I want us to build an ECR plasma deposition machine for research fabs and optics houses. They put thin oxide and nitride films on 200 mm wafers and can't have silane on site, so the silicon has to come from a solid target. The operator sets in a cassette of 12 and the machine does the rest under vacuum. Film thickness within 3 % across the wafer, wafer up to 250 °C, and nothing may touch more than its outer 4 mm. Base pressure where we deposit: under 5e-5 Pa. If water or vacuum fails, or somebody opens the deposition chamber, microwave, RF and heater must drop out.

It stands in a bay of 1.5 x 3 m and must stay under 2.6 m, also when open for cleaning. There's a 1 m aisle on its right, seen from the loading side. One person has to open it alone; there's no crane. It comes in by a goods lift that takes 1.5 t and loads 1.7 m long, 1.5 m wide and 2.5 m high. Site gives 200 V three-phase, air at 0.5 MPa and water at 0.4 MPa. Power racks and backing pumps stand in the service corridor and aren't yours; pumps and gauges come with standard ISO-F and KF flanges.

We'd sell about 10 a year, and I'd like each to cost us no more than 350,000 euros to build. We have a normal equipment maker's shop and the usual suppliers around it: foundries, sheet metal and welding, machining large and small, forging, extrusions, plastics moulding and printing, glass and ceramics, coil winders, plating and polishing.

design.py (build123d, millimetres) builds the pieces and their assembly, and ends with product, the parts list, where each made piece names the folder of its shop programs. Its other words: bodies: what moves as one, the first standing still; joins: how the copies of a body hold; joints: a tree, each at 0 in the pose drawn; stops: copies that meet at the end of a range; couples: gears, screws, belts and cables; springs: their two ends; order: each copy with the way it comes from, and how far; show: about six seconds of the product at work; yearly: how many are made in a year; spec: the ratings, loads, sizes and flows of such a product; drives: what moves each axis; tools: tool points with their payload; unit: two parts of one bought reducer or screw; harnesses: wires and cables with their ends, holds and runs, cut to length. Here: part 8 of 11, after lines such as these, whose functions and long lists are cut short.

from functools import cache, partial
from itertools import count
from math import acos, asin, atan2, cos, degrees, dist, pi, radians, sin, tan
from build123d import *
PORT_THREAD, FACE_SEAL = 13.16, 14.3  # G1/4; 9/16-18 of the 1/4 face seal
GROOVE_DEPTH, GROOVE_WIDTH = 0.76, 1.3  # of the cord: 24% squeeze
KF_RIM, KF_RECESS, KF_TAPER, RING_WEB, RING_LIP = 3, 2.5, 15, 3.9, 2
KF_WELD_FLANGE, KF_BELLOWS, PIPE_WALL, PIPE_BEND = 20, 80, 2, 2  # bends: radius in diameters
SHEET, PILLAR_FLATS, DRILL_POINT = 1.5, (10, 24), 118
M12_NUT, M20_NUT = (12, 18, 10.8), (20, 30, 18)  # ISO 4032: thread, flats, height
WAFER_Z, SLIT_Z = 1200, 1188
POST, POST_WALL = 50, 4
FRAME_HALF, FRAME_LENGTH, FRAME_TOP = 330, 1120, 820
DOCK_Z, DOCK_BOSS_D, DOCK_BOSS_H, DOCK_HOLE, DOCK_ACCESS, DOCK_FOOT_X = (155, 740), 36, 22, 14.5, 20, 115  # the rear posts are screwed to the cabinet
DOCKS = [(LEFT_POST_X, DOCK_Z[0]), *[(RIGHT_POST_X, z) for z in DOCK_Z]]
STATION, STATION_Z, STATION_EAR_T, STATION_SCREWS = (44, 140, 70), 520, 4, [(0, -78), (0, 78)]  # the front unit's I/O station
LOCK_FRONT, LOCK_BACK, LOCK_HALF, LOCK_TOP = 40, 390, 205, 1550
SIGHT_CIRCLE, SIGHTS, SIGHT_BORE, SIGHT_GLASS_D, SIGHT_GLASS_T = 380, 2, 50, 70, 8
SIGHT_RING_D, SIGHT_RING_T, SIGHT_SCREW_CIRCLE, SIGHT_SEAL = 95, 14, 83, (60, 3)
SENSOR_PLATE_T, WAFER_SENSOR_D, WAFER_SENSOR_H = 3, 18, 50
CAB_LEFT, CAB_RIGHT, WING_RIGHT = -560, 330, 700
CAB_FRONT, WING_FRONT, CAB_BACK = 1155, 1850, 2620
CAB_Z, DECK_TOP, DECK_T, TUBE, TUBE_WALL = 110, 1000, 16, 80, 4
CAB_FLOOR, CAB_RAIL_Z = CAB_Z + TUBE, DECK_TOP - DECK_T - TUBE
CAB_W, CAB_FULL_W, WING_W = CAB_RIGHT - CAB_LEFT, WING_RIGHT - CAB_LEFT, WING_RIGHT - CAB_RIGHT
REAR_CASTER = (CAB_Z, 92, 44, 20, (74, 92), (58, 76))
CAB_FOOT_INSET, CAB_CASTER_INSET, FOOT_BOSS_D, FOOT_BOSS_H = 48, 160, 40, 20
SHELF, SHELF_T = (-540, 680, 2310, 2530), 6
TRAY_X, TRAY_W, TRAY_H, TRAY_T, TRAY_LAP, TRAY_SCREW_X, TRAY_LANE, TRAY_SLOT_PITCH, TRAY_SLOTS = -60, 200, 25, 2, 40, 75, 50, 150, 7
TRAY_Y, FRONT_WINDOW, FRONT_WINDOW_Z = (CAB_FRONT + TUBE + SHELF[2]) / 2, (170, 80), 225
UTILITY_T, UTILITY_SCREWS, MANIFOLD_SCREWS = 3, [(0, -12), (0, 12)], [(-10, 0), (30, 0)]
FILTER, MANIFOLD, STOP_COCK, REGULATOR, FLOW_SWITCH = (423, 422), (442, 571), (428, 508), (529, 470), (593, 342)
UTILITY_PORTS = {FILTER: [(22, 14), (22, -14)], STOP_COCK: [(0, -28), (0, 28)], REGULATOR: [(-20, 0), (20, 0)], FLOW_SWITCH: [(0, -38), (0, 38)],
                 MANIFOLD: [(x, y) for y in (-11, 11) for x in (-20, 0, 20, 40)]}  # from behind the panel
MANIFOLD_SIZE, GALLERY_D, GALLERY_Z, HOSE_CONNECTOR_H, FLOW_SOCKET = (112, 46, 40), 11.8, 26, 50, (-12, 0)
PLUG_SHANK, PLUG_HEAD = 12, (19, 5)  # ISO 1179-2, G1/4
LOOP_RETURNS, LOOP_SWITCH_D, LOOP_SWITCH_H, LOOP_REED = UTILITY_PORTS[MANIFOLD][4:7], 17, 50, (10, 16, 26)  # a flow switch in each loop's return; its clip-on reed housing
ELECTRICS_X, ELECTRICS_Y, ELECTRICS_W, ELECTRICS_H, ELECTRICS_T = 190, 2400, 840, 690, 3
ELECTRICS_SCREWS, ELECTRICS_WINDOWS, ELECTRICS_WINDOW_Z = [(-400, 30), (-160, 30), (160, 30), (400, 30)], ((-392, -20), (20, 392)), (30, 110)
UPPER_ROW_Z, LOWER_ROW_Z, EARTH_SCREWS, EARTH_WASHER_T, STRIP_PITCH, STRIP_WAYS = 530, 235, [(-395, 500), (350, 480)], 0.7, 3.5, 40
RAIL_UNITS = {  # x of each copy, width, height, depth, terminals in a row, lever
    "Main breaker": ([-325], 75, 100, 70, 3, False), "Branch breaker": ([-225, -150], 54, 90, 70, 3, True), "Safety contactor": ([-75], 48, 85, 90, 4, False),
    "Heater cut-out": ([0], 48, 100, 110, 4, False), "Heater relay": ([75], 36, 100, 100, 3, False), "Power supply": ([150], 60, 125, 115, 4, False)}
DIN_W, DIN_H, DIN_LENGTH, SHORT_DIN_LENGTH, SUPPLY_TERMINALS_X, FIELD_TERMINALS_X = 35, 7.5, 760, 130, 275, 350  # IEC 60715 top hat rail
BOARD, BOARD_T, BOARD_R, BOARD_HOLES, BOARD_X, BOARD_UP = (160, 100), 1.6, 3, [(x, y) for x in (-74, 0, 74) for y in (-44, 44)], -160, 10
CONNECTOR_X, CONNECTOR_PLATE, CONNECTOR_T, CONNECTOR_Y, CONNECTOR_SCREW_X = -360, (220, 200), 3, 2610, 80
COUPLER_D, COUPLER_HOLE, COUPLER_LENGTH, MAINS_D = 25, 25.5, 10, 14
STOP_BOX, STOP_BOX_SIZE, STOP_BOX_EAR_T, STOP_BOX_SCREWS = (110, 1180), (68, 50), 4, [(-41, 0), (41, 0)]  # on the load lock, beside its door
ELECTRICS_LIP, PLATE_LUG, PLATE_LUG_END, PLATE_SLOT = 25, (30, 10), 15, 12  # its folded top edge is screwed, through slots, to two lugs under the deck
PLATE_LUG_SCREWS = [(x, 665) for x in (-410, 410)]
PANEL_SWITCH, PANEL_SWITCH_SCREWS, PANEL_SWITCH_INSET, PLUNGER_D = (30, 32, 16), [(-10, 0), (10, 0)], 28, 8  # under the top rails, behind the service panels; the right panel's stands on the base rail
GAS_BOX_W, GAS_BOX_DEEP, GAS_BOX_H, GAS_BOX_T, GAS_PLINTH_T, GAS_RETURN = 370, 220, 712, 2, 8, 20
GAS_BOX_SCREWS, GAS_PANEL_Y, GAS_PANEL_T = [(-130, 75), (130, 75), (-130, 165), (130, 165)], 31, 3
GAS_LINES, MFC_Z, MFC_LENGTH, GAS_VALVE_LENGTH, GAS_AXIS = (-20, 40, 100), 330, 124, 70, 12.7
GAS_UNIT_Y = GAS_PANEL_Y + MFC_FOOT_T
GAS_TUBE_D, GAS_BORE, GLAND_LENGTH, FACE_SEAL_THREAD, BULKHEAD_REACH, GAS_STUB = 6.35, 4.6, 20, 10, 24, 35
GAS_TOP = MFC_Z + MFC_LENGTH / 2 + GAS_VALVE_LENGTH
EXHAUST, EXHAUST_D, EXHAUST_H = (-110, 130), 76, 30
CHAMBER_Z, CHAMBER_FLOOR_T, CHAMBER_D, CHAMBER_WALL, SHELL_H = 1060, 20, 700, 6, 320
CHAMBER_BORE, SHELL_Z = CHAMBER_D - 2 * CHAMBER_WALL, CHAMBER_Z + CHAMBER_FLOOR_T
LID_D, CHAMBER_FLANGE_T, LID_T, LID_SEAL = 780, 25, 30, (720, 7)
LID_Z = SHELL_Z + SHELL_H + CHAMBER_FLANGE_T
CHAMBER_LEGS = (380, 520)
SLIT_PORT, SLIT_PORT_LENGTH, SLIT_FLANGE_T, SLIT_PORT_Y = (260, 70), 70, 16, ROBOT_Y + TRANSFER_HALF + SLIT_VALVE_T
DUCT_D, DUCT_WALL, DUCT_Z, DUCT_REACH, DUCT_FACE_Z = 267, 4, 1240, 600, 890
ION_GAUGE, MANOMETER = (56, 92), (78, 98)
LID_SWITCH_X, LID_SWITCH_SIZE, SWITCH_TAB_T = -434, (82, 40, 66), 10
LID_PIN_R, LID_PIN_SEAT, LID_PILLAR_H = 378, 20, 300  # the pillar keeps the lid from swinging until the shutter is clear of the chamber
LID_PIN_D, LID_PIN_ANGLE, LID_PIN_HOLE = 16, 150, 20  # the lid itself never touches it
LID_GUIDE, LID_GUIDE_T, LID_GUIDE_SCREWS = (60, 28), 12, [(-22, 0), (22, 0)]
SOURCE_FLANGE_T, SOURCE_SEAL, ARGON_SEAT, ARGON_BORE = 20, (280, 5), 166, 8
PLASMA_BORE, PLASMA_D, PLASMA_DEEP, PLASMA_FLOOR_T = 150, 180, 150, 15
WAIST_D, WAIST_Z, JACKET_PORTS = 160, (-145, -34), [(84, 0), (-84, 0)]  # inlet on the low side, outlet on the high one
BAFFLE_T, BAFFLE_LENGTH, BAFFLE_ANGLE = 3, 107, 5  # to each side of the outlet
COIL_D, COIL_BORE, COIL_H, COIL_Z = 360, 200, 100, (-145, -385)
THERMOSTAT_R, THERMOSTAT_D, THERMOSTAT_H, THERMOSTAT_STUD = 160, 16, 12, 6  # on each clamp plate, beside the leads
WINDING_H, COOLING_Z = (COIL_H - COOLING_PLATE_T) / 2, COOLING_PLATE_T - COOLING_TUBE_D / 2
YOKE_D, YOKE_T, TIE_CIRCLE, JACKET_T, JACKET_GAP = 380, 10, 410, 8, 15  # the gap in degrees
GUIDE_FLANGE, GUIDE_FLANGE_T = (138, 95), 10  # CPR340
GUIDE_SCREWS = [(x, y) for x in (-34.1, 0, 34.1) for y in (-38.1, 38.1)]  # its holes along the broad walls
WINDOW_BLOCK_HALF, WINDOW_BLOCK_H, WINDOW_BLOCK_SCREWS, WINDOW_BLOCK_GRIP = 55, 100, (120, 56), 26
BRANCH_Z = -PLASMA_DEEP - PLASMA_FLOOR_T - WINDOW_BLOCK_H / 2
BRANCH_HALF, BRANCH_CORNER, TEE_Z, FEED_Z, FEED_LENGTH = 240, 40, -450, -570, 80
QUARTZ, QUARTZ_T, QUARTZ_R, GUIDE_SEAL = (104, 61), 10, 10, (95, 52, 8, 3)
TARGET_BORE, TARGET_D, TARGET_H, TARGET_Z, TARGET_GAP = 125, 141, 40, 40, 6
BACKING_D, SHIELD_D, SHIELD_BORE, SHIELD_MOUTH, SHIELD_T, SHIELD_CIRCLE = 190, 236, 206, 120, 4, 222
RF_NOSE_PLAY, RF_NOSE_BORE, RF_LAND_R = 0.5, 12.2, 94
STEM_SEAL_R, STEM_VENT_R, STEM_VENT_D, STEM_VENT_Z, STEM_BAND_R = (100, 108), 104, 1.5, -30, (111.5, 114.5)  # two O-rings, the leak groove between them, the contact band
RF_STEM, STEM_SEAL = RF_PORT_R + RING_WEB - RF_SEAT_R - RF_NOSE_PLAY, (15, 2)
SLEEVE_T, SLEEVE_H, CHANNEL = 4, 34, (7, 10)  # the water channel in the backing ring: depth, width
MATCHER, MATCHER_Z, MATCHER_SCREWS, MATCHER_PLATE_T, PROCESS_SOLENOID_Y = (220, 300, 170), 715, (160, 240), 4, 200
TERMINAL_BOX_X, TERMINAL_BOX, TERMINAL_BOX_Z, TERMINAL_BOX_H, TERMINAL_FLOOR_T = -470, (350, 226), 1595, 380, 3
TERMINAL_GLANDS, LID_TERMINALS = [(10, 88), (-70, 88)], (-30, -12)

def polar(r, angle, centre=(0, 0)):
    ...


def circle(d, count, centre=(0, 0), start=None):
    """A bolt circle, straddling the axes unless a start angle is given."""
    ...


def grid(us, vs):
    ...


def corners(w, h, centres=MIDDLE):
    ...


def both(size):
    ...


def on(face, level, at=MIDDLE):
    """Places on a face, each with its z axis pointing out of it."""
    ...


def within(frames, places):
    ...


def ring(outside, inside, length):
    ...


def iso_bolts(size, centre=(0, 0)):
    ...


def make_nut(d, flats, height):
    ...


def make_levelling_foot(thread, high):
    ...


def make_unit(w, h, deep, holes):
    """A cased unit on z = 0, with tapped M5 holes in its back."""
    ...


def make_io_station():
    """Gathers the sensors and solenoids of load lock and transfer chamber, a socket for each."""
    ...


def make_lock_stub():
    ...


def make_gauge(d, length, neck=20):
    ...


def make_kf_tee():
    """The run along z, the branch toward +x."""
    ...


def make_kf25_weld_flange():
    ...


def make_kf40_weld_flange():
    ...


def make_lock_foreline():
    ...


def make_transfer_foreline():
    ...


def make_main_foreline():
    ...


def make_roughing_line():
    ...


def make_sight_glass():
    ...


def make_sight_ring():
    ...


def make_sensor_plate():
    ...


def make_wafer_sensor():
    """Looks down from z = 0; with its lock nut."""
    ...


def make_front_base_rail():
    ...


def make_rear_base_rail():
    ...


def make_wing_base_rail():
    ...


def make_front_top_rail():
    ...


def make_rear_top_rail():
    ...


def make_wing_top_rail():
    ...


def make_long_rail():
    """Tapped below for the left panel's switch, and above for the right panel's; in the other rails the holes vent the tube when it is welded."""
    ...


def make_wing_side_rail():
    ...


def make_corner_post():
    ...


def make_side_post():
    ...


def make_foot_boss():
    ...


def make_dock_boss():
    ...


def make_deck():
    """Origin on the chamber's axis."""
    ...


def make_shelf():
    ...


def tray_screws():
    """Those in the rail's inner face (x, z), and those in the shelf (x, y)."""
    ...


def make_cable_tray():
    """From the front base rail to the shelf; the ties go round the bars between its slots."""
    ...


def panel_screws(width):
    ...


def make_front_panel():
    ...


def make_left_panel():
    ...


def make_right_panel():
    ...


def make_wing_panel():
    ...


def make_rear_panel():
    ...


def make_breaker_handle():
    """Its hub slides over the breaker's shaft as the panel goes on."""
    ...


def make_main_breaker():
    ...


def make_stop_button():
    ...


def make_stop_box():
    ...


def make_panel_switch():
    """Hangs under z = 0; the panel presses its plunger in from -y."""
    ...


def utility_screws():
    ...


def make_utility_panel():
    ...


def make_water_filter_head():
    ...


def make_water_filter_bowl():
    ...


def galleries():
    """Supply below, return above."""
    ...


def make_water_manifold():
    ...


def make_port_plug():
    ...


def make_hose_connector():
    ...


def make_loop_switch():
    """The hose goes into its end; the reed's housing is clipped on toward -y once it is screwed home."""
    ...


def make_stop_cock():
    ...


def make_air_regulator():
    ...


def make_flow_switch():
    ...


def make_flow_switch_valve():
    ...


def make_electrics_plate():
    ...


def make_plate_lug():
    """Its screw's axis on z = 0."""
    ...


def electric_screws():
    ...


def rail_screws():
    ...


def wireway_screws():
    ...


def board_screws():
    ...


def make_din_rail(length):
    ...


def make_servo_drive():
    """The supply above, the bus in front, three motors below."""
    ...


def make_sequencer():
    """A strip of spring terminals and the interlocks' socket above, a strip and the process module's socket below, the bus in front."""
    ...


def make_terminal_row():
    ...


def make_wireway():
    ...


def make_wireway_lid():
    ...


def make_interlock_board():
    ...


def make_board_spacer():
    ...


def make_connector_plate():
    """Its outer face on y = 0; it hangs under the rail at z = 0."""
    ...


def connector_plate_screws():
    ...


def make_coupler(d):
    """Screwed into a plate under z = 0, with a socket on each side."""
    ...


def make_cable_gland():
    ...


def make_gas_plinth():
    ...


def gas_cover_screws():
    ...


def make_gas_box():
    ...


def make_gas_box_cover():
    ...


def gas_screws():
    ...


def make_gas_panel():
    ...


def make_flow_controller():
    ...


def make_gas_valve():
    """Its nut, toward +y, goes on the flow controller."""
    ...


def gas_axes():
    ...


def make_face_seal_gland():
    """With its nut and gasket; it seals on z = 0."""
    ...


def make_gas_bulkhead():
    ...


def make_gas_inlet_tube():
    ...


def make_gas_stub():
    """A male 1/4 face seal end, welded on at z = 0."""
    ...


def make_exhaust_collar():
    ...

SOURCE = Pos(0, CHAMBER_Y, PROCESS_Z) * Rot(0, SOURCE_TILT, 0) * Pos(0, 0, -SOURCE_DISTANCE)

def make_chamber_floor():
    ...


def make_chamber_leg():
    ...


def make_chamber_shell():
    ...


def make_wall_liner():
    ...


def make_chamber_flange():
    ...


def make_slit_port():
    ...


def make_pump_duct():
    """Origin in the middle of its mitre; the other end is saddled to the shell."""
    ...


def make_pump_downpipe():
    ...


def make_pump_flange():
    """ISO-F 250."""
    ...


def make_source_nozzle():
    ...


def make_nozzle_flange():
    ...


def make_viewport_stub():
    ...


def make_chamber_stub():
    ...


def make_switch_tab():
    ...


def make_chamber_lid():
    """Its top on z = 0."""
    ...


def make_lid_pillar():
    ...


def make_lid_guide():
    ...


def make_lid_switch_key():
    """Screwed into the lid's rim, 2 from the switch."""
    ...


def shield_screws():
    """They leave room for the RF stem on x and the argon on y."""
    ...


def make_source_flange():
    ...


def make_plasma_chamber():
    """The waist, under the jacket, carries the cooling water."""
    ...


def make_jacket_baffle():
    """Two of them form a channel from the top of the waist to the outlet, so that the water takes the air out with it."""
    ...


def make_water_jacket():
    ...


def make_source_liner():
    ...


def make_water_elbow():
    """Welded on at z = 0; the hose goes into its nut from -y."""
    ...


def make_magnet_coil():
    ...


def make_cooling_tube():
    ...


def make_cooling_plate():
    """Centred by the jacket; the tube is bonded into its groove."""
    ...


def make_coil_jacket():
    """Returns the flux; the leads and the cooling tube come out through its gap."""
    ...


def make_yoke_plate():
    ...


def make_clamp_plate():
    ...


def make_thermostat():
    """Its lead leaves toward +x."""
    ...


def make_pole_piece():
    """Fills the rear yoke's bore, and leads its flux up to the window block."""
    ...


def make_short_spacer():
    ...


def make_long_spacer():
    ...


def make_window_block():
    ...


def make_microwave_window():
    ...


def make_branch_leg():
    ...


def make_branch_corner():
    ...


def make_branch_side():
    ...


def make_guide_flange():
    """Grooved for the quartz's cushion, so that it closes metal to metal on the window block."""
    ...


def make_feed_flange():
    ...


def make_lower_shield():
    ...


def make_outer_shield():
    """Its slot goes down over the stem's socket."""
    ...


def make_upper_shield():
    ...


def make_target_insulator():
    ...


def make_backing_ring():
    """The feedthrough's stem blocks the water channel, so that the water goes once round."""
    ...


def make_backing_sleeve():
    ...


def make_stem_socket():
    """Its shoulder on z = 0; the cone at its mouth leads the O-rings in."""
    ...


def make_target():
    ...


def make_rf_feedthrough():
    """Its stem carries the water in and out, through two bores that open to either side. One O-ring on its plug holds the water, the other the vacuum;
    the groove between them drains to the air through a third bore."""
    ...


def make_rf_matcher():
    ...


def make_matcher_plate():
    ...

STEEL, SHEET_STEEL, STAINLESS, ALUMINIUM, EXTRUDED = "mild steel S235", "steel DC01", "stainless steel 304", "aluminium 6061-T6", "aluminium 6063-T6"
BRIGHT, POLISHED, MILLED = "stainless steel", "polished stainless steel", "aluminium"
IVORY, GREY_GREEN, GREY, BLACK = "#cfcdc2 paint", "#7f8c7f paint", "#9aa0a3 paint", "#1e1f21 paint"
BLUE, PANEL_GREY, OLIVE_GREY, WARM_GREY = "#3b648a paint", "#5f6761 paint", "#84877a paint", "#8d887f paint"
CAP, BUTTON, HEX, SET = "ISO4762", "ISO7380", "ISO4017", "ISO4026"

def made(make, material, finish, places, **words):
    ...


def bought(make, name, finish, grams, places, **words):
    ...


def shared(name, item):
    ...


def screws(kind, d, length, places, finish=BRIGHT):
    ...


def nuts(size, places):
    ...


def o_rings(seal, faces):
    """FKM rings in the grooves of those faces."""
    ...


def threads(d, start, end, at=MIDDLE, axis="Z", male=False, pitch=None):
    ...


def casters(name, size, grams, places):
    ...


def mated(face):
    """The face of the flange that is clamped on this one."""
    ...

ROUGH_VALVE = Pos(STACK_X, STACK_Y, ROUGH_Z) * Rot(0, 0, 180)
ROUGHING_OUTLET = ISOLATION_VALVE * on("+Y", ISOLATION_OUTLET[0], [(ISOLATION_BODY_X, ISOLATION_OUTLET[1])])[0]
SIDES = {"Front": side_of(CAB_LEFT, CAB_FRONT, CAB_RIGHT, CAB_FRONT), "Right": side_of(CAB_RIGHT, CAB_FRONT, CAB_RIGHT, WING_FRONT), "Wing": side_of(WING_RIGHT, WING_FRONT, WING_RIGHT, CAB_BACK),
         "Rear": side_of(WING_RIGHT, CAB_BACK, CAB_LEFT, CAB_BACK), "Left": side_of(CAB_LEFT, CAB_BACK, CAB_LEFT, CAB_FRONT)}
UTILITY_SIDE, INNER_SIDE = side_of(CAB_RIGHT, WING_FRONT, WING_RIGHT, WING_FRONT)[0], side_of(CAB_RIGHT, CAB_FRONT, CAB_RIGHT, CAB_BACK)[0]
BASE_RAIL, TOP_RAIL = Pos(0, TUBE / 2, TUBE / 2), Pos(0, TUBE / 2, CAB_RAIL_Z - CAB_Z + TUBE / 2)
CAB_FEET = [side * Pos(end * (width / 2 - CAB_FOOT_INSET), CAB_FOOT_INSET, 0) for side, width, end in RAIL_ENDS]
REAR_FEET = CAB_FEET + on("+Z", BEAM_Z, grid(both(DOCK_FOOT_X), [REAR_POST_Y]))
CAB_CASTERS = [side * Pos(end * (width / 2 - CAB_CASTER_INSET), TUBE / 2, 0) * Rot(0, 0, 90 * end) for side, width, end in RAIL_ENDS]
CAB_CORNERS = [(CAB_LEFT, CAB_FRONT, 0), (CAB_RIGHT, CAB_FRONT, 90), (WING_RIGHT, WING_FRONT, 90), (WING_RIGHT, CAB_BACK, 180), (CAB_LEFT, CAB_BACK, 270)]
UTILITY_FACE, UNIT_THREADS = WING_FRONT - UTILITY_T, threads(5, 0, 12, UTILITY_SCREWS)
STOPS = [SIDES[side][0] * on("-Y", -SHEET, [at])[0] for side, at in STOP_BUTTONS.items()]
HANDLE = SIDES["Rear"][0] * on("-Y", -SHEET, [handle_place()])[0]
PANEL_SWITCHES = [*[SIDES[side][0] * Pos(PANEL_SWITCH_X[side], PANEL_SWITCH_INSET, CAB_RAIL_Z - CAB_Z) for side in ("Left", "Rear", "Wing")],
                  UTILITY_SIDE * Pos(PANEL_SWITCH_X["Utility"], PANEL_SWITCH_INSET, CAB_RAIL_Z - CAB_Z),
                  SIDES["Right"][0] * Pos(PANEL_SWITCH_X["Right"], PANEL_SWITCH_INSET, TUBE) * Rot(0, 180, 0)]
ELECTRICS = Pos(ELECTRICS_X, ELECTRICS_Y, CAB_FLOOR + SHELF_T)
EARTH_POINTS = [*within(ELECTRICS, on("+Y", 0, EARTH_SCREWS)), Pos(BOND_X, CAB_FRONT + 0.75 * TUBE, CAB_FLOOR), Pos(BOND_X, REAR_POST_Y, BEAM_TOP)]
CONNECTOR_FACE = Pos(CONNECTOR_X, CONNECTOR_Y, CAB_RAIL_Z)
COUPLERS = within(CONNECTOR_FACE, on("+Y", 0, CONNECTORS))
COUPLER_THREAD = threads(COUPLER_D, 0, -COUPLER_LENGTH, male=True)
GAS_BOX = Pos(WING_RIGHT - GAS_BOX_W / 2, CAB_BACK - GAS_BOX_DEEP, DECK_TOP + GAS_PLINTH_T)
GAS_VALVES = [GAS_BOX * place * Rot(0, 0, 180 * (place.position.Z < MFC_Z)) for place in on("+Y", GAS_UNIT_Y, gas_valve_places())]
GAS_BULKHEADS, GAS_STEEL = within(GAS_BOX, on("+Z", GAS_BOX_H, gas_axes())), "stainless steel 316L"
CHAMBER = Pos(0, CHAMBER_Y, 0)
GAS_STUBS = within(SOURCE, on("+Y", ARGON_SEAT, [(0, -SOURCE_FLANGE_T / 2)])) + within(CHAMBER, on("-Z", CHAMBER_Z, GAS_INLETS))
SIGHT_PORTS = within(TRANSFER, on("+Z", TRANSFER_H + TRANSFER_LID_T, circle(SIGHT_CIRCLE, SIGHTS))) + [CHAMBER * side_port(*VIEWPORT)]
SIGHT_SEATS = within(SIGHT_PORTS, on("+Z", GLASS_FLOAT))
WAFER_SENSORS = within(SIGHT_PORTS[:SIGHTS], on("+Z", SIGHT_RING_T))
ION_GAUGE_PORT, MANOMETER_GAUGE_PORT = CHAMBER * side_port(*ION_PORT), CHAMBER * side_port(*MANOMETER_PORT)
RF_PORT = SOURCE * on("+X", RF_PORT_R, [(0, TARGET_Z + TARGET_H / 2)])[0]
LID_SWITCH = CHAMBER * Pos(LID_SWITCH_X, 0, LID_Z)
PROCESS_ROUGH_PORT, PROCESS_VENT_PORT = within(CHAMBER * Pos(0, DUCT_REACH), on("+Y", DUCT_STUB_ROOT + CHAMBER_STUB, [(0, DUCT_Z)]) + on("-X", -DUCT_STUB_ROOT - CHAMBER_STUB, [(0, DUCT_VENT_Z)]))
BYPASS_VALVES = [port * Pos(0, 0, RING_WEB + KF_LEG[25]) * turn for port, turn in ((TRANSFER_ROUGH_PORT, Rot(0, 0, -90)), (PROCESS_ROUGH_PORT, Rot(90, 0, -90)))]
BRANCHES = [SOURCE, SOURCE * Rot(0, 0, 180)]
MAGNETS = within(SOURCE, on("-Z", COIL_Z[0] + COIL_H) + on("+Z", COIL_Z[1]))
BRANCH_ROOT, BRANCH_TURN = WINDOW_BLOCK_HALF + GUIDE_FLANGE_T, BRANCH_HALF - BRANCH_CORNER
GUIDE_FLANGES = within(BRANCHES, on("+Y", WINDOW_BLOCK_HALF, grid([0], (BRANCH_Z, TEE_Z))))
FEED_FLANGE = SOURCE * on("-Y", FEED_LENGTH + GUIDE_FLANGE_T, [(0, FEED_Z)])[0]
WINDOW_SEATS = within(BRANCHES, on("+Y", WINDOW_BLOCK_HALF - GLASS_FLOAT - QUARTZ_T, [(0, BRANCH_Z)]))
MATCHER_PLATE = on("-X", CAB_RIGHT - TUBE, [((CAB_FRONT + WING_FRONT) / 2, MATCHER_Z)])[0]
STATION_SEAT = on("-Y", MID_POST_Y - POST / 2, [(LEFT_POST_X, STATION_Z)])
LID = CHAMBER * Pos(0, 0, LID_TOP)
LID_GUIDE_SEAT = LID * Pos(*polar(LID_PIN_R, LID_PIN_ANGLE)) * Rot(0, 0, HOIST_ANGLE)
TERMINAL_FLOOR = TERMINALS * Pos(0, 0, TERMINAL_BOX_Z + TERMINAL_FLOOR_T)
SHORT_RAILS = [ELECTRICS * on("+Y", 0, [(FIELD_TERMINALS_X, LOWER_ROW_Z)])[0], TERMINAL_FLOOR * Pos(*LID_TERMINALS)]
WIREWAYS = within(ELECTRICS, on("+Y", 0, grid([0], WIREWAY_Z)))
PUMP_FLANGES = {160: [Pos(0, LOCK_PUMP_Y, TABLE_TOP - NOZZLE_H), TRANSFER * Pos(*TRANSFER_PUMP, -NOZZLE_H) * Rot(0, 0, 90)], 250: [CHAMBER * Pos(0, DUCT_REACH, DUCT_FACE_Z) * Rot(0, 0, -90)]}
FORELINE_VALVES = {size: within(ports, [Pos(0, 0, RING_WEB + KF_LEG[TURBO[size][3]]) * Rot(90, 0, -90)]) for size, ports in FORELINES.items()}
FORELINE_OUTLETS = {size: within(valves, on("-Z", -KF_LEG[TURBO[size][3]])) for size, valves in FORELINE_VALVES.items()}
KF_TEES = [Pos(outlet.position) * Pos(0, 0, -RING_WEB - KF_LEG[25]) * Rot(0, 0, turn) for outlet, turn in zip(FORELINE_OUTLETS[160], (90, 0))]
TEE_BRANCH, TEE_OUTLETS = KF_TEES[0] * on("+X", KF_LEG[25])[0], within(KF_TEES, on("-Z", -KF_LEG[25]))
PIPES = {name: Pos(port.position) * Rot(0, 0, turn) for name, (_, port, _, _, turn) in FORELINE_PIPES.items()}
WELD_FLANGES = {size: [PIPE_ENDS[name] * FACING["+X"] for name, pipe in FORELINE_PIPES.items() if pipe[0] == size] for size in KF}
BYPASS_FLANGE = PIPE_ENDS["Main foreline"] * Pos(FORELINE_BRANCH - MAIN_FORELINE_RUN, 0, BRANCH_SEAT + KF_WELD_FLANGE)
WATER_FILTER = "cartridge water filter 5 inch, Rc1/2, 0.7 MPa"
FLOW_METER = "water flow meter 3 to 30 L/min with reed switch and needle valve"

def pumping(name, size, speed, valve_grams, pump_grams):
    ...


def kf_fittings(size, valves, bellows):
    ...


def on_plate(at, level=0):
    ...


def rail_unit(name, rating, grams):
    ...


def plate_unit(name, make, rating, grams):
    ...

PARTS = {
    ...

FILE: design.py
    # Process cabinet
    "Front base rail": made(make_front_base_rail, STEEL, GREY_GREEN, [SIDES["Front"][0] * BASE_RAIL]),
    "Rear base rail": made(make_rear_base_rail, STEEL, GREY_GREEN, [SIDES["Rear"][0] * BASE_RAIL]),
    "Wing base rail": made(make_wing_base_rail, STEEL, GREY_GREEN, [UTILITY_SIDE * BASE_RAIL]),
    "Front top rail": made(make_front_top_rail, STEEL, GREY_GREEN, [SIDES["Front"][0] * TOP_RAIL]),
    "Rear top rail": made(make_rear_top_rail, STEEL, GREY_GREEN, [SIDES["Rear"][0] * TOP_RAIL]),
    "Wing top rail": made(make_wing_top_rail, STEEL, GREY_GREEN, [UTILITY_SIDE * TOP_RAIL]),
    "Long rail": made(make_long_rail, STEEL, GREY_GREEN, within([SIDES["Left"][0], INNER_SIDE], [BASE_RAIL, TOP_RAIL])),
    "Wing side rail": made(make_wing_side_rail, STEEL, GREY_GREEN, within(SIDES["Wing"][0], [BASE_RAIL, TOP_RAIL])),
    "Corner post": made(make_corner_post, STEEL, GREY_GREEN, [Pos(x, y, CAB_FLOOR) * Rot(0, 0, turn) * Pos(TUBE / 2, TUBE / 2, 0) for x, y, turn in CAB_CORNERS]),
    "Side post": made(make_side_post, STEEL, GREY_GREEN, [Pos(CAB_RIGHT + side * TUBE / 2, WING_FRONT + side * TUBE / 2, CAB_FLOOR) * Rot(0, 0, turn) for side, turn in ((-1, 90), (1, 0))]),
    "Deck": made(make_deck, STEEL, GREY_GREEN, within(CHAMBER, on("+Z", DECK_TOP - DECK_T))),
    "Shelf": made(make_shelf, STEEL, GREY_GREEN, [Pos(0, SHELF[2], CAB_FLOOR)]),
    "Matcher plate": made(make_matcher_plate, STEEL, GREY_GREEN, [MATCHER_PLATE]),
    "Gas plinth": made(make_gas_plinth, STEEL, GREY_GREEN, [GAS_BOX]),
    "Foot boss": made(make_foot_boss, STEEL, GREY_GREEN, within(REAR_FEET, on("-Z", 0)), threads=threads(20, 0, FOOT_BOSS_H)),
    "Rear levelling foot": bought(partial(make_levelling_foot, 20, 150), "levelling foot M20, pad 60", BRIGHT, 570, [foot * Pos(0, 0, -foot.position.Z) for foot in REAR_FEET], threads=threads(20, 150, 34, male=True)),
    "Foot locknut": nuts(M20_NUT, within(CAB_FEET, on("-Z", -FOOT_BOSS_H)) + within(REAR_FEET[-2:], on("+Z", POST))),
    # Each docking screw is run in until its head meets the post, and is then locked by its nut, so that it puts no strain on the slit port
    "Dock boss": made(make_dock_boss, STEEL, GREY_GREEN, on("-Y", CAB_FRONT, DOCKS), threads=threads(12, DOCK_BOSS_H, 0)),
    "Dock nut": nuts(M12_NUT, on("+Y", FRAME_LENGTH, DOCKS)),
    "Dock screw": screws(CAP, 12, 30, on("-Y", FRAME_LENGTH - POST_WALL, DOCKS)),
    **casters("Rear caster", REAR_CASTER, 450, CAB_CASTERS),
    "Front panel": made(make_front_panel, SHEET_STEEL, PANEL_GREY, [SIDES["Front"][0]]),
    "Left panel": made(make_left_panel, SHEET_STEEL, PANEL_GREY, [SIDES["Left"][0]]),
    "Right panel": made(make_right_panel, SHEET_STEEL, PANEL_GREY, [SIDES["Right"][0]]),
    "Wing panel": made(make_wing_panel, SHEET_STEEL, PANEL_GREY, [SIDES["Wing"][0]]),
    "Rear panel": made(make_rear_panel, SHEET_STEEL, PANEL_GREY, [SIDES["Rear"][0]]),
    "Panel screw": screws(BUTTON, 5, 10, [side * place for side, width in SIDES.values() for place in on("-Y", -SHEET, panel_screws(width))]),
    "Stop button": bought(make_stop_button, "emergency stop button 22 mm, two break contacts", "red plastic", 60, STOPS, threads=threads(22, 0, -14, male=True)),
    "Ring nut": bought(partial(make_nut, 22, 28, 6), "ring nut M22 x 1", "black plastic", 3, within([*STOPS, HANDLE], on("-Z", -SHEET)), threads=threads(22, 0, 6)),
    "Stop box": bought(make_stop_box, "emergency stop button in a box 68 x 68 x 50, two break contacts, with lead", "#c2910f plastic", 190, on("-X", -LOCK_HALF, [STOP_BOX])),
    "Stop box screw": screws(BUTTON, 5, 10, within(on("-X", -LOCK_HALF, [STOP_BOX]), on("+Z", STOP_BOX_EAR_T, STOP_BOX_SCREWS))),
    "IO station": bought(make_io_station, "remote I/O station, 16 inputs, 16 outputs and 2 analogue channels, with fused sensor supplies, 24 V", "light grey plastic", 350, STATION_SEAT),
    "IO station screw": screws(BUTTON, 5, 10, within(STATION_SEAT, on("+Z", STATION_EAR_T, STATION_SCREWS))),
    "Panel switch": bought(make_panel_switch, "panel interlock switch with plunger, 6 travel, 24 V 1 A", "black plastic", 40, PANEL_SWITCHES),
    "Panel switch screw": screws(CAP, 4, 25, within(PANEL_SWITCHES, on("-Z", -PANEL_SWITCH[2], PANEL_SWITCH_SCREWS))),
    # Water, air, electrics and gas
    "Utility panel": made(make_utility_panel, SHEET_STEEL, OLIVE_GREY, [UTILITY_SIDE]),
    "Utility panel screw": screws(BUTTON, 5, 10, within(UTILITY_SIDE, on("-Y", -UTILITY_T, panel_screws(WING_W)))),
    "Water filter head": bought(make_water_filter_head, WATER_FILTER, "#24263c plastic", 350, on("-Y", UTILITY_FACE, [FILTER]), threads=UNIT_THREADS),
    "Water filter bowl": bought(make_water_filter_bowl, WATER_FILTER, "#b387b8 plastic", 450, on("-Y", UTILITY_FACE, [FILTER])),
    "Water manifold": made(make_water_manifold, "brass C360", "brass", on("-Y", UTILITY_FACE, [MANIFOLD])),
    "Hose connector": bought(make_hose_connector, "extended hose connector G1/4 with hexagon socket", "nickel", 60, within(on("-Y", UTILITY_FACE, [MANIFOLD]), on("-Z", 0, [port for port in UTILITY_PORTS[MANIFOLD] if port not in LOOP_RETURNS])),
                             threads=threads(PORT_THREAD, -7, 0, male=True)),
    "Loop flow switch": bought(make_loop_switch, "in-line piston flow switch G1/4 for 8 mm hose, clip-on reed contact opens under 1.5 L/min, with lead", "nickel", 75,
                               within(on("-Y", UTILITY_FACE, [MANIFOLD]), on("-Z", 0, LOOP_RETURNS)), threads=threads(PORT_THREAD, -7, 0, male=True)),
    "Port plug": bought(make_port_plug, "sealing plug G1/4 x 12 with captive FKM profile ring, ISO 1179-2 form E", "brass", 22, within(on("-Y", UTILITY_FACE, [MANIFOLD]), on("-X", -MANIFOLD_SIZE[0] / 2, galleries())), threads=threads(PORT_THREAD, -PLUG_SHANK, 0, male=True)),
    "Stop cock": bought(make_stop_cock, "panel stop valve Rc1/2 with hand wheel", "#7d8a2c paint", 400, on("-Y", UTILITY_FACE, [STOP_COCK]), threads=UNIT_THREADS),
    "Air regulator": bought(make_air_regulator, "air filter regulator Rc3/8 with gauge, 0.5 MPa", "#80867f paint", 600, on("-Y", UTILITY_FACE, [REGULATOR]), threads=UNIT_THREADS),
    "Flow switch": bought(make_flow_switch, FLOW_METER, "white plastic", 250, on("-Y", UTILITY_FACE, [FLOW_SWITCH]), threads=UNIT_THREADS),
    "Flow switch valve": bought(make_flow_switch_valve, FLOW_METER, "#35302e plastic", 300, on("-Y", UTILITY_FACE, [FLOW_SWITCH])),
    "Utility screw": screws(BUTTON, 5, 10, on("+Y", WING_FRONT, utility_screws())),
    "Electrics plate": made(make_electrics_plate, "galvanised steel DX51D", "zinc steel", [ELECTRICS]),
    "Electrics plate screw": screws(CAP, 6, 12, within(ELECTRICS, on("+Z", ELECTRICS_T, ELECTRICS_SCREWS))),
    "Plate lug": made(make_plate_lug, STEEL, GREY_GREEN, [ELECTRICS * Pos(x, -ELECTRICS_T - PLATE_LUG[1] / 2, z) for x, z in PLATE_LUG_SCREWS]),
    "Plate lug screw": screws(CAP, 6, 12, on_plate(PLATE_LUG_SCREWS)),
    "Earth washer": bought(partial(ring, 11, 6.4, EARTH_WASHER_T), "serrated lock washer DIN 6798 A 6.4", "zinc steel", 0.4, EARTH_POINTS),
    "Earth screw": screws(CAP, 6, 12, within(EARTH_POINTS, on("+Z", EARTH_WASHER_T))),
    "Long DIN rail": bought(partial(make_din_rail, DIN_LENGTH), f"top hat rail 35 x 7.5, {DIN_LENGTH} long", "zinc steel", 250, on_plate([(0, UPPER_ROW_Z)])),
    "Short DIN rail": bought(partial(make_din_rail, SHORT_DIN_LENGTH), f"top hat rail 35 x 7.5, {SHORT_DIN_LENGTH} long", "zinc steel", 45, SHORT_RAILS),
    "DIN rail screw": screws(BUTTON, 4, 8, on_plate(rail_screws(), 1)),
    "Wireway": bought(make_wireway, "slotted wiring duct 40 x 60, 800 long", "grey plastic", 300, WIREWAYS),
    "Wireway screw": screws(BUTTON, 4, 8, on_plate(wireway_screws(), 2)),
    "Wireway lid": bought(make_wireway_lid, "lid for wiring duct 40, 800 long", "grey plastic", 90, WIREWAYS),
    "Main breaker": bought(make_main_breaker, "earth leakage circuit breaker, 3 poles, 200 V 30 A, rotary drive with extension shaft", "light grey plastic", 750, on_plate(grid(RAIL_UNITS["Main breaker"][0], [UPPER_ROW_Z]))),
    "Breaker handle": bought(make_breaker_handle, "rotary isolator handle for a 22 mm hole, lockable, frees its panel only when off", "red plastic", 90, [HANDLE], threads=threads(22, 0, -14, male=True)),
    **rail_unit("Branch breaker", "miniature circuit breaker, 3 poles, 200 V 10 A", 350),
    **rail_unit("Safety contactor", "safety contactor, 3 poles, 18 A, coil 24 V", 500),
    **rail_unit("Heater cut-out", "thermal cut-out: safety temperature limiter for a type K thermocouple, 480 C, reset by hand, contact 250 V 10 A", 250),
    **rail_unit("Heater relay", "solid state relay with heat sink, 240 V 15 A, input 24 V", 260),
    **rail_unit("Power supply", "power supply 200 V to 24 V 240 W", 900),
    "Terminal row": bought(make_terminal_row, "row of 20 DIN rail terminal blocks 2.5 mm2, with fuse terminals, bridges and end clamps", "grey plastic", 180, on_plate([(SUPPLY_TERMINALS_X, UPPER_ROW_Z)]) + SHORT_RAILS),
    **plate_unit("Sequencer", make_sequencer, "sequencer with 32 inputs, 32 outputs, 8 analogue and 2 thermocouple channels and a motion bus, 24 V", 800),
    **plate_unit("Servo drive", make_servo_drive, "three-axis AC servo drive 200 V, 3 x 200 W", 2200),
    "Board spacer": bought(make_board_spacer, "hexagon spacer M3 x 10, male and female", "brass", 2, on_plate(board_screws()), threads=threads(3, 0, -6, male=True) + threads(3, BOARD_UP, BOARD_UP - 8)),
    "Interlock board": made(make_interlock_board, "FR4", "green", on_plate([(BOARD_X, LOWER_ROW_Z)], BOARD_UP)),
    "Board screw": screws(BUTTON, 3, 8, on_plate(board_screws(), BOARD_UP + BOARD_T)),
    "Cable tray": made(make_cable_tray, "galvanised steel DX51D", "zinc steel", [Pos(TRAY_X, TRAY_Y, CAB_FLOOR + SHELF_T)]),
    "Tray screw": screws(BUTTON, 5, 10, on("+Y", CAB_FRONT + TUBE + TRAY_T, tray_screws()[0]) + on("+Z", CAB_FLOOR + SHELF_T + TRAY_T, tray_screws()[1])),
    "Connector plate": made(make_connector_plate, "galvanised steel DX51D", "zinc steel", [CONNECTOR_FACE]),
    "Connector plate screw": screws(CAP, 6, 12, within(CONNECTOR_FACE, on("-Z", -CONNECTOR_T, connector_plate_screws()))),
    "Multipole coupler": bought(partial(make_coupler, 23), "bulkhead coupler M23, coded", "nickel", 90, COUPLERS[3:], threads=COUPLER_THREAD),
    "High voltage coupler": bought(partial(make_coupler, 20), "bulkhead coupler, high voltage, 2 poles, 10 kV 13 A", "nickel", 90, COUPLERS[:1], threads=COUPLER_THREAD),
    "RF coupler": bought(partial(make_coupler, 16), "bulkhead coupler, coaxial type N, 50 ohm", "nickel", 70, COUPLERS[1:2], threads=COUPLER_THREAD),
    "Cable gland": bought(make_cable_gland, "cable gland M25", "grey plastic", 25, COUPLERS[2:3] + within(TERMINAL_FLOOR, on("-Z", -TERMINAL_FLOOR_T, TERMINAL_GLANDS)), threads=COUPLER_THREAD),
    "Gland nut": bought(partial(make_nut, COUPLER_D, 30, 5), "lock nut M25 x 1.5", "nickel", 9, within(COUPLERS, on("-Z", -CONNECTOR_T)) + within(TERMINAL_FLOOR, on("+Z", 0, TERMINAL_GLANDS)), threads=threads(COUPLER_D, 0, 5)),

    "Electric unit screw": screws(BUTTON, 5, 10, within(ELECTRICS, on("-Y", -ELECTRICS_T, electric_screws()))),
    "Gas box": made(make_gas_box, SHEET_STEEL, WARM_GREY, [GAS_BOX]),
    "Gas panel": made(make_gas_panel, STAINLESS, BRIGHT, [GAS_BOX]),
    "Gas box screw": screws(CAP, 6, 12, within(GAS_BOX, on("+Z", GAS_BOX_T + GAS_PANEL_T, GAS_BOX_SCREWS))),
    "Mass flow controller": bought(make_flow_controller, "mass flow controller 100 sccm, 1/4 face seal, 124 long, on its foot plate, 24 V 3 W", BRIGHT, 900, within(GAS_BOX, on("+Y", GAS_UNIT_Y, grid(GAS_LINES, [MFC_Z]))),
                                   threads=[t for side in both(1) for t in threads(FACE_SEAL, side * MFC_LENGTH / 2, side * 45, [(0, GAS_AXIS)], "Y", True)]),
    "Gas valve": bought(make_gas_valve, "pneumatic diaphragm valve 316L, 1/4 face seal, normally closed", BRIGHT, 270, GAS_VALVES,
                        threads=threads(FACE_SEAL, GAS_VALVE_LENGTH / 2 + FACE_SEAL_THREAD, GAS_VALVE_LENGTH / 2, [(0, GAS_AXIS)], "Y")),
    "Gas bulkhead": bought(make_gas_bulkhead, "bulkhead union 316L, 1/4 face seal", BRIGHT, 60, GAS_BULKHEADS, threads=threads(FACE_SEAL, -BULKHEAD_REACH, 0, male=True)),
    "Bulkhead nut": bought(partial(make_nut, FACE_SEAL, 19, 5), "jam nut 9/16-18, stainless", BRIGHT, 6, within(GAS_BULKHEADS, on("-Z", -GAS_BOX_T)), threads=threads(FACE_SEAL, 0, 5)),
    "Face seal gland": bought(make_face_seal_gland, "weld gland 316L with female nut and nickel gasket, 1/4 face seal", BRIGHT, 35,
                              within(GAS_BULKHEADS, on("+Z", GAS_TOP - GAS_BOX_H) + on("-Z", -BULKHEAD_REACH)), material=GAS_STEEL, threads=threads(FACE_SEAL, -FACE_SEAL_THREAD, 0)),
    "Gas inlet tube": made(make_gas_inlet_tube, GAS_STEEL, BRIGHT, within(GAS_BOX, on("+Z", GAS_TOP + GLAND_LENGTH, gas_axes()))),
    "Gas stub": bought(make_gas_stub, "male weld connector 316L, 1/4 face seal", BRIGHT, 28, GAS_STUBS, material=GAS_STEEL),
    "Exhaust collar": made(make_exhaust_collar, STEEL, "#8d887f paint", within(GAS_BOX, on("+Z", GAS_BOX_H, [EXHAUST]))),
    "Gas unit screw": screws(BUTTON, 4, 8, within(GAS_BOX, on("+Y", GAS_UNIT_Y, gas_screws()))),
    "Gas box cover": made(make_gas_box_cover, SHEET_STEEL, WARM_GREY, [GAS_BOX * Pos(0, GAS_BOX_DEEP, 0)]),
    "Gas cover screw": screws(BUTTON, 4, 8, within(GAS_BOX, on("+Y", GAS_BOX_DEEP + SHEET, gas_cover_screws()))),
    # Process chamber
    "Chamber floor": made(make_chamber_floor, STAINLESS, BRIGHT, within(CHAMBER, on("+Z", CHAMBER_Z))),
    "Chamber leg": made(make_chamber_leg, STAINLESS, BRIGHT, within(CHAMBER, on("+Z", DECK_TOP, corners(*CHAMBER_LEGS)))),
    "Chamber leg screw": screws(CAP, 12, 30, within(CHAMBER, on("-Z", DECK_TOP - DECK_T, corners(*CHAMBER_LEGS)))),
    "Chamber shell": made(make_chamber_shell, STAINLESS, BRIGHT, within(CHAMBER, on("+Z", SHELL_Z))),
    "Chamber flange": made(make_chamber_flange, STAINLESS, BRIGHT, within(CHAMBER, on("+Z", SHELL_Z + SHELL_H))),
    "Slit port": made(make_slit_port, STAINLESS, BRIGHT, [Pos(0, SLIT_PORT_Y, SLIT_Z)]),
    "Pump duct": made(make_pump_duct, STAINLESS, BRIGHT, [CHAMBER * Pos(0, DUCT_REACH, DUCT_Z)]),
    "Pump downpipe": made(make_pump_downpipe, STAINLESS, BRIGHT, [CHAMBER * Pos(0, DUCT_REACH, DUCT_Z)]),
    "Pump flange": made(make_pump_flange, STAINLESS, BRIGHT, PUMP_FLANGES[250]),
    "Source nozzle": made(make_source_nozzle, STAINLESS, BRIGHT, within(SOURCE, on("+Z", SOURCE_FLANGE_T))),
    "Nozzle flange": made(make_nozzle_flange, STAINLESS, BRIGHT, [SOURCE]),
    "Viewport stub": made(make_viewport_stub, STAINLESS, BRIGHT, SIGHT_PORTS[-1:]),
    **{f"{job} stub": shared("Chamber stub", made(make_chamber_stub, STAINLESS, BRIGHT, [port]))
       for job, port in (("Ion gauge", ION_GAUGE_PORT), ("RF", RF_PORT), ("Process roughing", PROCESS_ROUGH_PORT), ("Process vent", PROCESS_VENT_PORT))},
    "Manometer stub": shared("Lock stub", made(make_lock_stub, STAINLESS, BRIGHT, [MANOMETER_GAUGE_PORT])),
    "Switch tab": made(make_switch_tab, STAINLESS, BRIGHT, [LID_SWITCH]),
    "Lid switch": bought(partial(make_unit, *LID_SWITCH_SIZE, UTILITY_SCREWS), "coded safety switch, 24 V, two channels", "#85878a plastic", 150, [LID_SWITCH], threads=UNIT_THREADS),
    "Lid switch screw": screws(CAP, 5, 20, within(LID_SWITCH, on("-Z", -SWITCH_TAB_T, UTILITY_SCREWS))),
    "Ion gauge": bought(partial(make_gauge, *ION_GAUGE), "hot cathode and Pirani gauge KF25, 24 V 16 W", "#77797b paint", 450, [mated(ION_GAUGE_PORT)]),
    "Manometer": bought(partial(make_gauge, *MANOMETER, 64), "capacitance manometer 13 Pa KF25, 24 V 1 W", "#96704a paint", 500, [mated(MANOMETER_GAUGE_PORT) * Rot(0, 0, -90)]),
    "Sight glass seal": shared("O-ring 57x3", o_rings(SIGHT_SEAL, SIGHT_SEATS)),
    "Sight glass": made(make_sight_glass, "borosilicate glass 3.3", "clear", SIGHT_SEATS),
    "Sight glass cushion": shared("O-ring 57x3", o_rings(SIGHT_SEAL, within(SIGHT_SEATS, on("-Z", SIGHT_GLASS_T)))),
    "Sight ring": made(make_sight_ring, ALUMINIUM, MILLED, SIGHT_PORTS),
    "Sight ring screw": screws(CAP, 4, 25, within(SIGHT_PORTS[SIGHTS:], on("+Z", SIGHT_RING_T, circle(SIGHT_SCREW_CIRCLE, 4)))),
    "Sensor plate": made(make_sensor_plate, STAINLESS, BRIGHT, WAFER_SENSORS),
    "Sensor plate screw": screws(CAP, 4, 25, within(WAFER_SENSORS, on("+Z", SENSOR_PLATE_T, circle(SIGHT_SCREW_CIRCLE, 4)))),
    "Wafer sensor": bought(make_wafer_sensor, "laser sensor M18 with background suppression and lock nut, 24 V PNP", "nickel", 60, WAFER_SENSORS, threads=threads(WAFER_SENSOR_D, 40, 0, male=True)),
    "Wall liner": made(make_wall_liner, STAINLESS, BRIGHT, within(CHAMBER, on("+Z", SHELL_Z))),
    "Lid seal": o_rings(LID_SEAL, within(CHAMBER, on("+Z", LID_Z))),
    "Chamber lid": made(make_chamber_lid, STAINLESS, BRIGHT, [LID]),
    "Lid switch key": bought(make_lid_switch_key, "coded transponder M12 for the safety switch, range 5", "black plastic", 2, within(LID, on("-X", -LID_D / 2, [(0, -LID_T / 2)])), threads=threads(12, 0, -6, male=True)),
    "Lid pillar": bought(make_lid_pillar, "guide pillar 16 x 320 with taper nose, hardened stainless steel", BRIGHT, 490, within(CHAMBER, on("+Z", LID_Z, [polar(LID_PIN_R, LID_PIN_ANGLE)]))),
    "Lid guide": made(make_lid_guide, "acetal (POM)", "white plastic", [LID_GUIDE_SEAT]),
    "Lid guide screw": screws(CAP, 6, 20, within(LID_GUIDE_SEAT, on("+Z", LID_GUIDE_T, LID_GUIDE_SCREWS))),
    # Pumps, valves and their clamps
    **pumping("Small", 160, 450, 9000, 16000),
    **pumping("Main", 250, 1300, 25000, 40000),
    **kf_fittings(25, [ROUGH_VALVE, *FORELINE_VALVES[160], *BYPASS_VALVES], [*TEE_OUTLETS, ROUGHING_OUTLET]),
    **kf_fittings(40, FORELINE_VALVES[250], FORELINE_OUTLETS[250]),
    "KF25 tee": bought(make_kf_tee, "KF25 tee, stainless steel 304", BRIGHT, 190, KF_TEES),
    "KF25 weld flange": made(make_kf25_weld_flange, STAINLESS, BRIGHT, WELD_FLANGES[25] + [mated(TEE_BRANCH), BYPASS_FLANGE]),
    "KF40 weld flange": made(make_kf40_weld_flange, STAINLESS, BRIGHT, WELD_FLANGES[40]),
    "Lock foreline": made(make_lock_foreline, STAINLESS, BRIGHT, [PIPES["Lock foreline"]]),
    "Transfer foreline": made(make_transfer_foreline, STAINLESS, BRIGHT, [PIPES["Transfer foreline"]]),
    "Main foreline": made(make_main_foreline, STAINLESS, BRIGHT, [PIPES["Main foreline"]]),
    "Roughing line": made(make_roughing_line, STAINLESS, BRIGHT, [Pos((ROUGHING_OUTLET * Pos(0, 0, RING_WEB + KF_BELLOWS)).position)]),
    # ECR source
    "Source flange": made(make_source_flange, STAINLESS, BRIGHT, [SOURCE], threads=threads(12, -SOURCE_FLANGE_T, 0, circle(TIE_CIRCLE, 4))),
    "Source seal": o_rings(SOURCE_SEAL, [SOURCE]),
    "Source screw": screws(HEX, 10, 35, within(SOURCE, on("-Z", -SOURCE_FLANGE_T, iso_bolts(250)))),
    "Plasma chamber": made(make_plasma_chamber, STAINLESS, BRIGHT, [SOURCE]),
    "Jacket baffle": made(make_jacket_baffle, STAINLESS, BRIGHT, [SOURCE * Rot(0, 0, 90 + turn) * Pos(0, (PLASMA_D + WAIST_D) / 4, WAIST_Z[0]) for turn in both(BAFFLE_ANGLE)]),
    "Water jacket": made(make_water_jacket, STAINLESS, BRIGHT, within(SOURCE, on("+Z", -PLASMA_DEEP - 5))),
    "Water elbow": bought(make_water_elbow, "weld elbow 316L with compression nut for 8 mm hose", BRIGHT, 25, within(SOURCE, on("-Z", -PLASMA_DEEP - PLASMA_FLOOR_T, JACKET_PORTS)), material=GAS_STEEL),
    "Source liner": made(make_source_liner, "quartz glass", "clear", within(SOURCE, on("+Z", -PLASMA_DEEP))),
    "Lower shield": made(make_lower_shield, STAINLESS, BRIGHT, [SOURCE]),
    "Outer shield": made(make_outer_shield, STAINLESS, BRIGHT, within(SOURCE, on("+Z", TARGET_Z - TARGET_GAP))),
    "Upper shield": made(make_upper_shield, STAINLESS, BRIGHT, within(SOURCE, on("+Z", TARGET_Z + TARGET_H + TARGET_GAP))),
    "Shield screw": screws(CAP, 5, 100, within(SOURCE, on("+Z", TARGET_Z + TARGET_H + TARGET_GAP + SHIELD_T, shield_screws()))),
    "Target insulator": made(make_target_insulator, "ceramic machinable", "white ceramic", within(SOURCE, on("+Z", TARGET_Z - TARGET_GAP) + on("-Z", TARGET_Z + TARGET_H + TARGET_GAP))),
    "Backing ring": made(make_backing_ring, "copper OFHC", "copper", within(SOURCE, on("+Z", TARGET_Z))),
    "Backing sleeve": made(make_backing_sleeve, "copper OFHC", "copper", within(SOURCE, on("+Z", TARGET_Z + TARGET_H - SLEEVE_H))),
    "Stem socket": made(make_stem_socket, "copper OFHC", "copper", within(SOURCE, on("+X", RF_LAND_R, [(0, TARGET_Z + TARGET_H / 2)]))),
    "Target": made(make_target, "crystal silicon", "#50545e ceramic", within(SOURCE, on("+Z", TARGET_Z))),
    "RF feedthrough": bought(make_rf_feedthrough, "water-cooled RF feedthrough KF25, 13.56 MHz 1 kW, HN socket; copper stem held home by a thrust nut, 2 of adjustment; keyed plug with contact band and leak bore",
                             BRIGHT, 400, [mated(RF_PORT)]),
    "RF stem seal": shared("Stem seal", o_rings(STEM_SEAL, [SOURCE * on("-X", r - GROOVE_DEPTH * STEM_SEAL[1] / 2, [(0, TARGET_Z + TARGET_H / 2)])[0] for r in STEM_SEAL_R[::-1]])),
    "RF matcher": bought(make_rf_matcher, "automatic RF matching box 13.56 MHz 1 kW", MILLED, 7000, within(MATCHER_PLATE, on("+Z", MATCHER_PLATE_T)), threads=threads(5, 0, 12, corners(*MATCHER_SCREWS))),
    "Matcher screw": screws(BUTTON, 5, 10, within(MATCHER_PLATE, on("-Z", 0, corners(*MATCHER_SCREWS)))),
    "Tie rod": screws("ROD", 12, 410, within(SOURCE, on("+Z", 0, circle(TIE_CIRCLE, 4)))),
    "Short spacer": made(make_short_spacer, STAINLESS, BRIGHT, within(SOURCE, on("-Z", -SOURCE_FLANGE_T, circle(TIE_CIRCLE, 4)))),
    "Long spacer": made(make_long_spacer, STAINLESS, BRIGHT, within(SOURCE, on("-Z", COIL_Z[0] - YOKE_T - M12_NUT[2], circle(TIE_CIRCLE, 4)))),
    "Tie rod nut": nuts(M12_NUT, [SOURCE * place for z in COIL_Z for place in on("-Z", z - YOKE_T, circle(TIE_CIRCLE, 4))]),
    "Yoke plate": made(make_yoke_plate, STEEL, "nickel", within(MAGNETS, on("+Z", -YOKE_T))),
    "Pole piece": made(make_pole_piece, STEEL, "nickel", MAGNETS[1:]),
    "Magnet coil": made(make_magnet_coil, "copper winding", "copper", within(MAGNETS, on("+Z", 0) + on("+Z", COIL_H - WINDING_H))),
    "Cooling plate": made(make_cooling_plate, ALUMINIUM, MILLED, within(MAGNETS, on("+Z", WINDING_H))),
    "Cooling tube": made(make_cooling_tube, "copper OFHC", "copper", within(MAGNETS, on("+Z", WINDING_H + COOLING_Z))),
    "Coil jacket": made(make_coil_jacket, STEEL, "nickel", MAGNETS),
    "Clamp plate": made(make_clamp_plate, ALUMINIUM, MILLED, within(MAGNETS, on("+Z", COIL_H))),
    "Coil thermostat": bought(make_thermostat, "bimetal thermal switch, opens at 90 C, M4 stud, with lead", "black plastic", 12, within(MAGNETS, on("+Z", COIL_H + YOKE_T, [(THERMOSTAT_R, 0)])),
                              threads=threads(4, 0, -THERMOSTAT_STUD, male=True)),
    "Window block": made(make_window_block, STAINLESS, BRIGHT, within(SOURCE, on("+Z", BRANCH_Z))),
    "Window block screw": screws(CAP, 6, 35, within(SOURCE, on("-Z", BRANCH_Z + WINDOW_BLOCK_H / 2 - WINDOW_BLOCK_GRIP, corners(*WINDOW_BLOCK_SCREWS)))),
    "Window block seal": shared("Window seal", o_rings(GUIDE_SEAL, WINDOW_SEATS + within(SOURCE, on("+Z", BRANCH_Z + WINDOW_BLOCK_H / 2)))),
    "Microwave window": made(make_microwave_window, "quartz glass", "clear", WINDOW_SEATS),
    "Window cushion": shared("Window seal", o_rings(GUIDE_SEAL, within(WINDOW_SEATS, on("-Z", QUARTZ_T)))),
    "Branch leg": made(make_branch_leg, EXTRUDED, MILLED, within(BRANCHES, [Pos(0, BRANCH_ROOT, z) * Rot(-90, 0, turn) for z, turn in ((BRANCH_Z, 0), (TEE_Z, 180))])),
    "Branch corner": made(make_branch_corner, EXTRUDED, MILLED, within(BRANCHES, [Pos(0, BRANCH_TURN, BRANCH_Z) * Rot(-135, 0, 0), Pos(0, BRANCH_HALF, TEE_Z + BRANCH_CORNER) * Rot(135, 0, 0)])),
    "Branch side": made(make_branch_side, EXTRUDED, MILLED, within(BRANCHES, on("-Z", BRANCH_Z - BRANCH_CORNER, [(0, BRANCH_HALF)]))),
    "Guide flange": made(make_guide_flange, ALUMINIUM, MILLED, GUIDE_FLANGES),
    "Guide flange screw": screws(CAP, 6, 20, within(GUIDE_FLANGES, on("+Z", GUIDE_FLANGE_T, GUIDE_SCREWS))),
    "Feed flange": made(make_feed_flange, ALUMINIUM, MILLED, [FEED_FLANGE]),
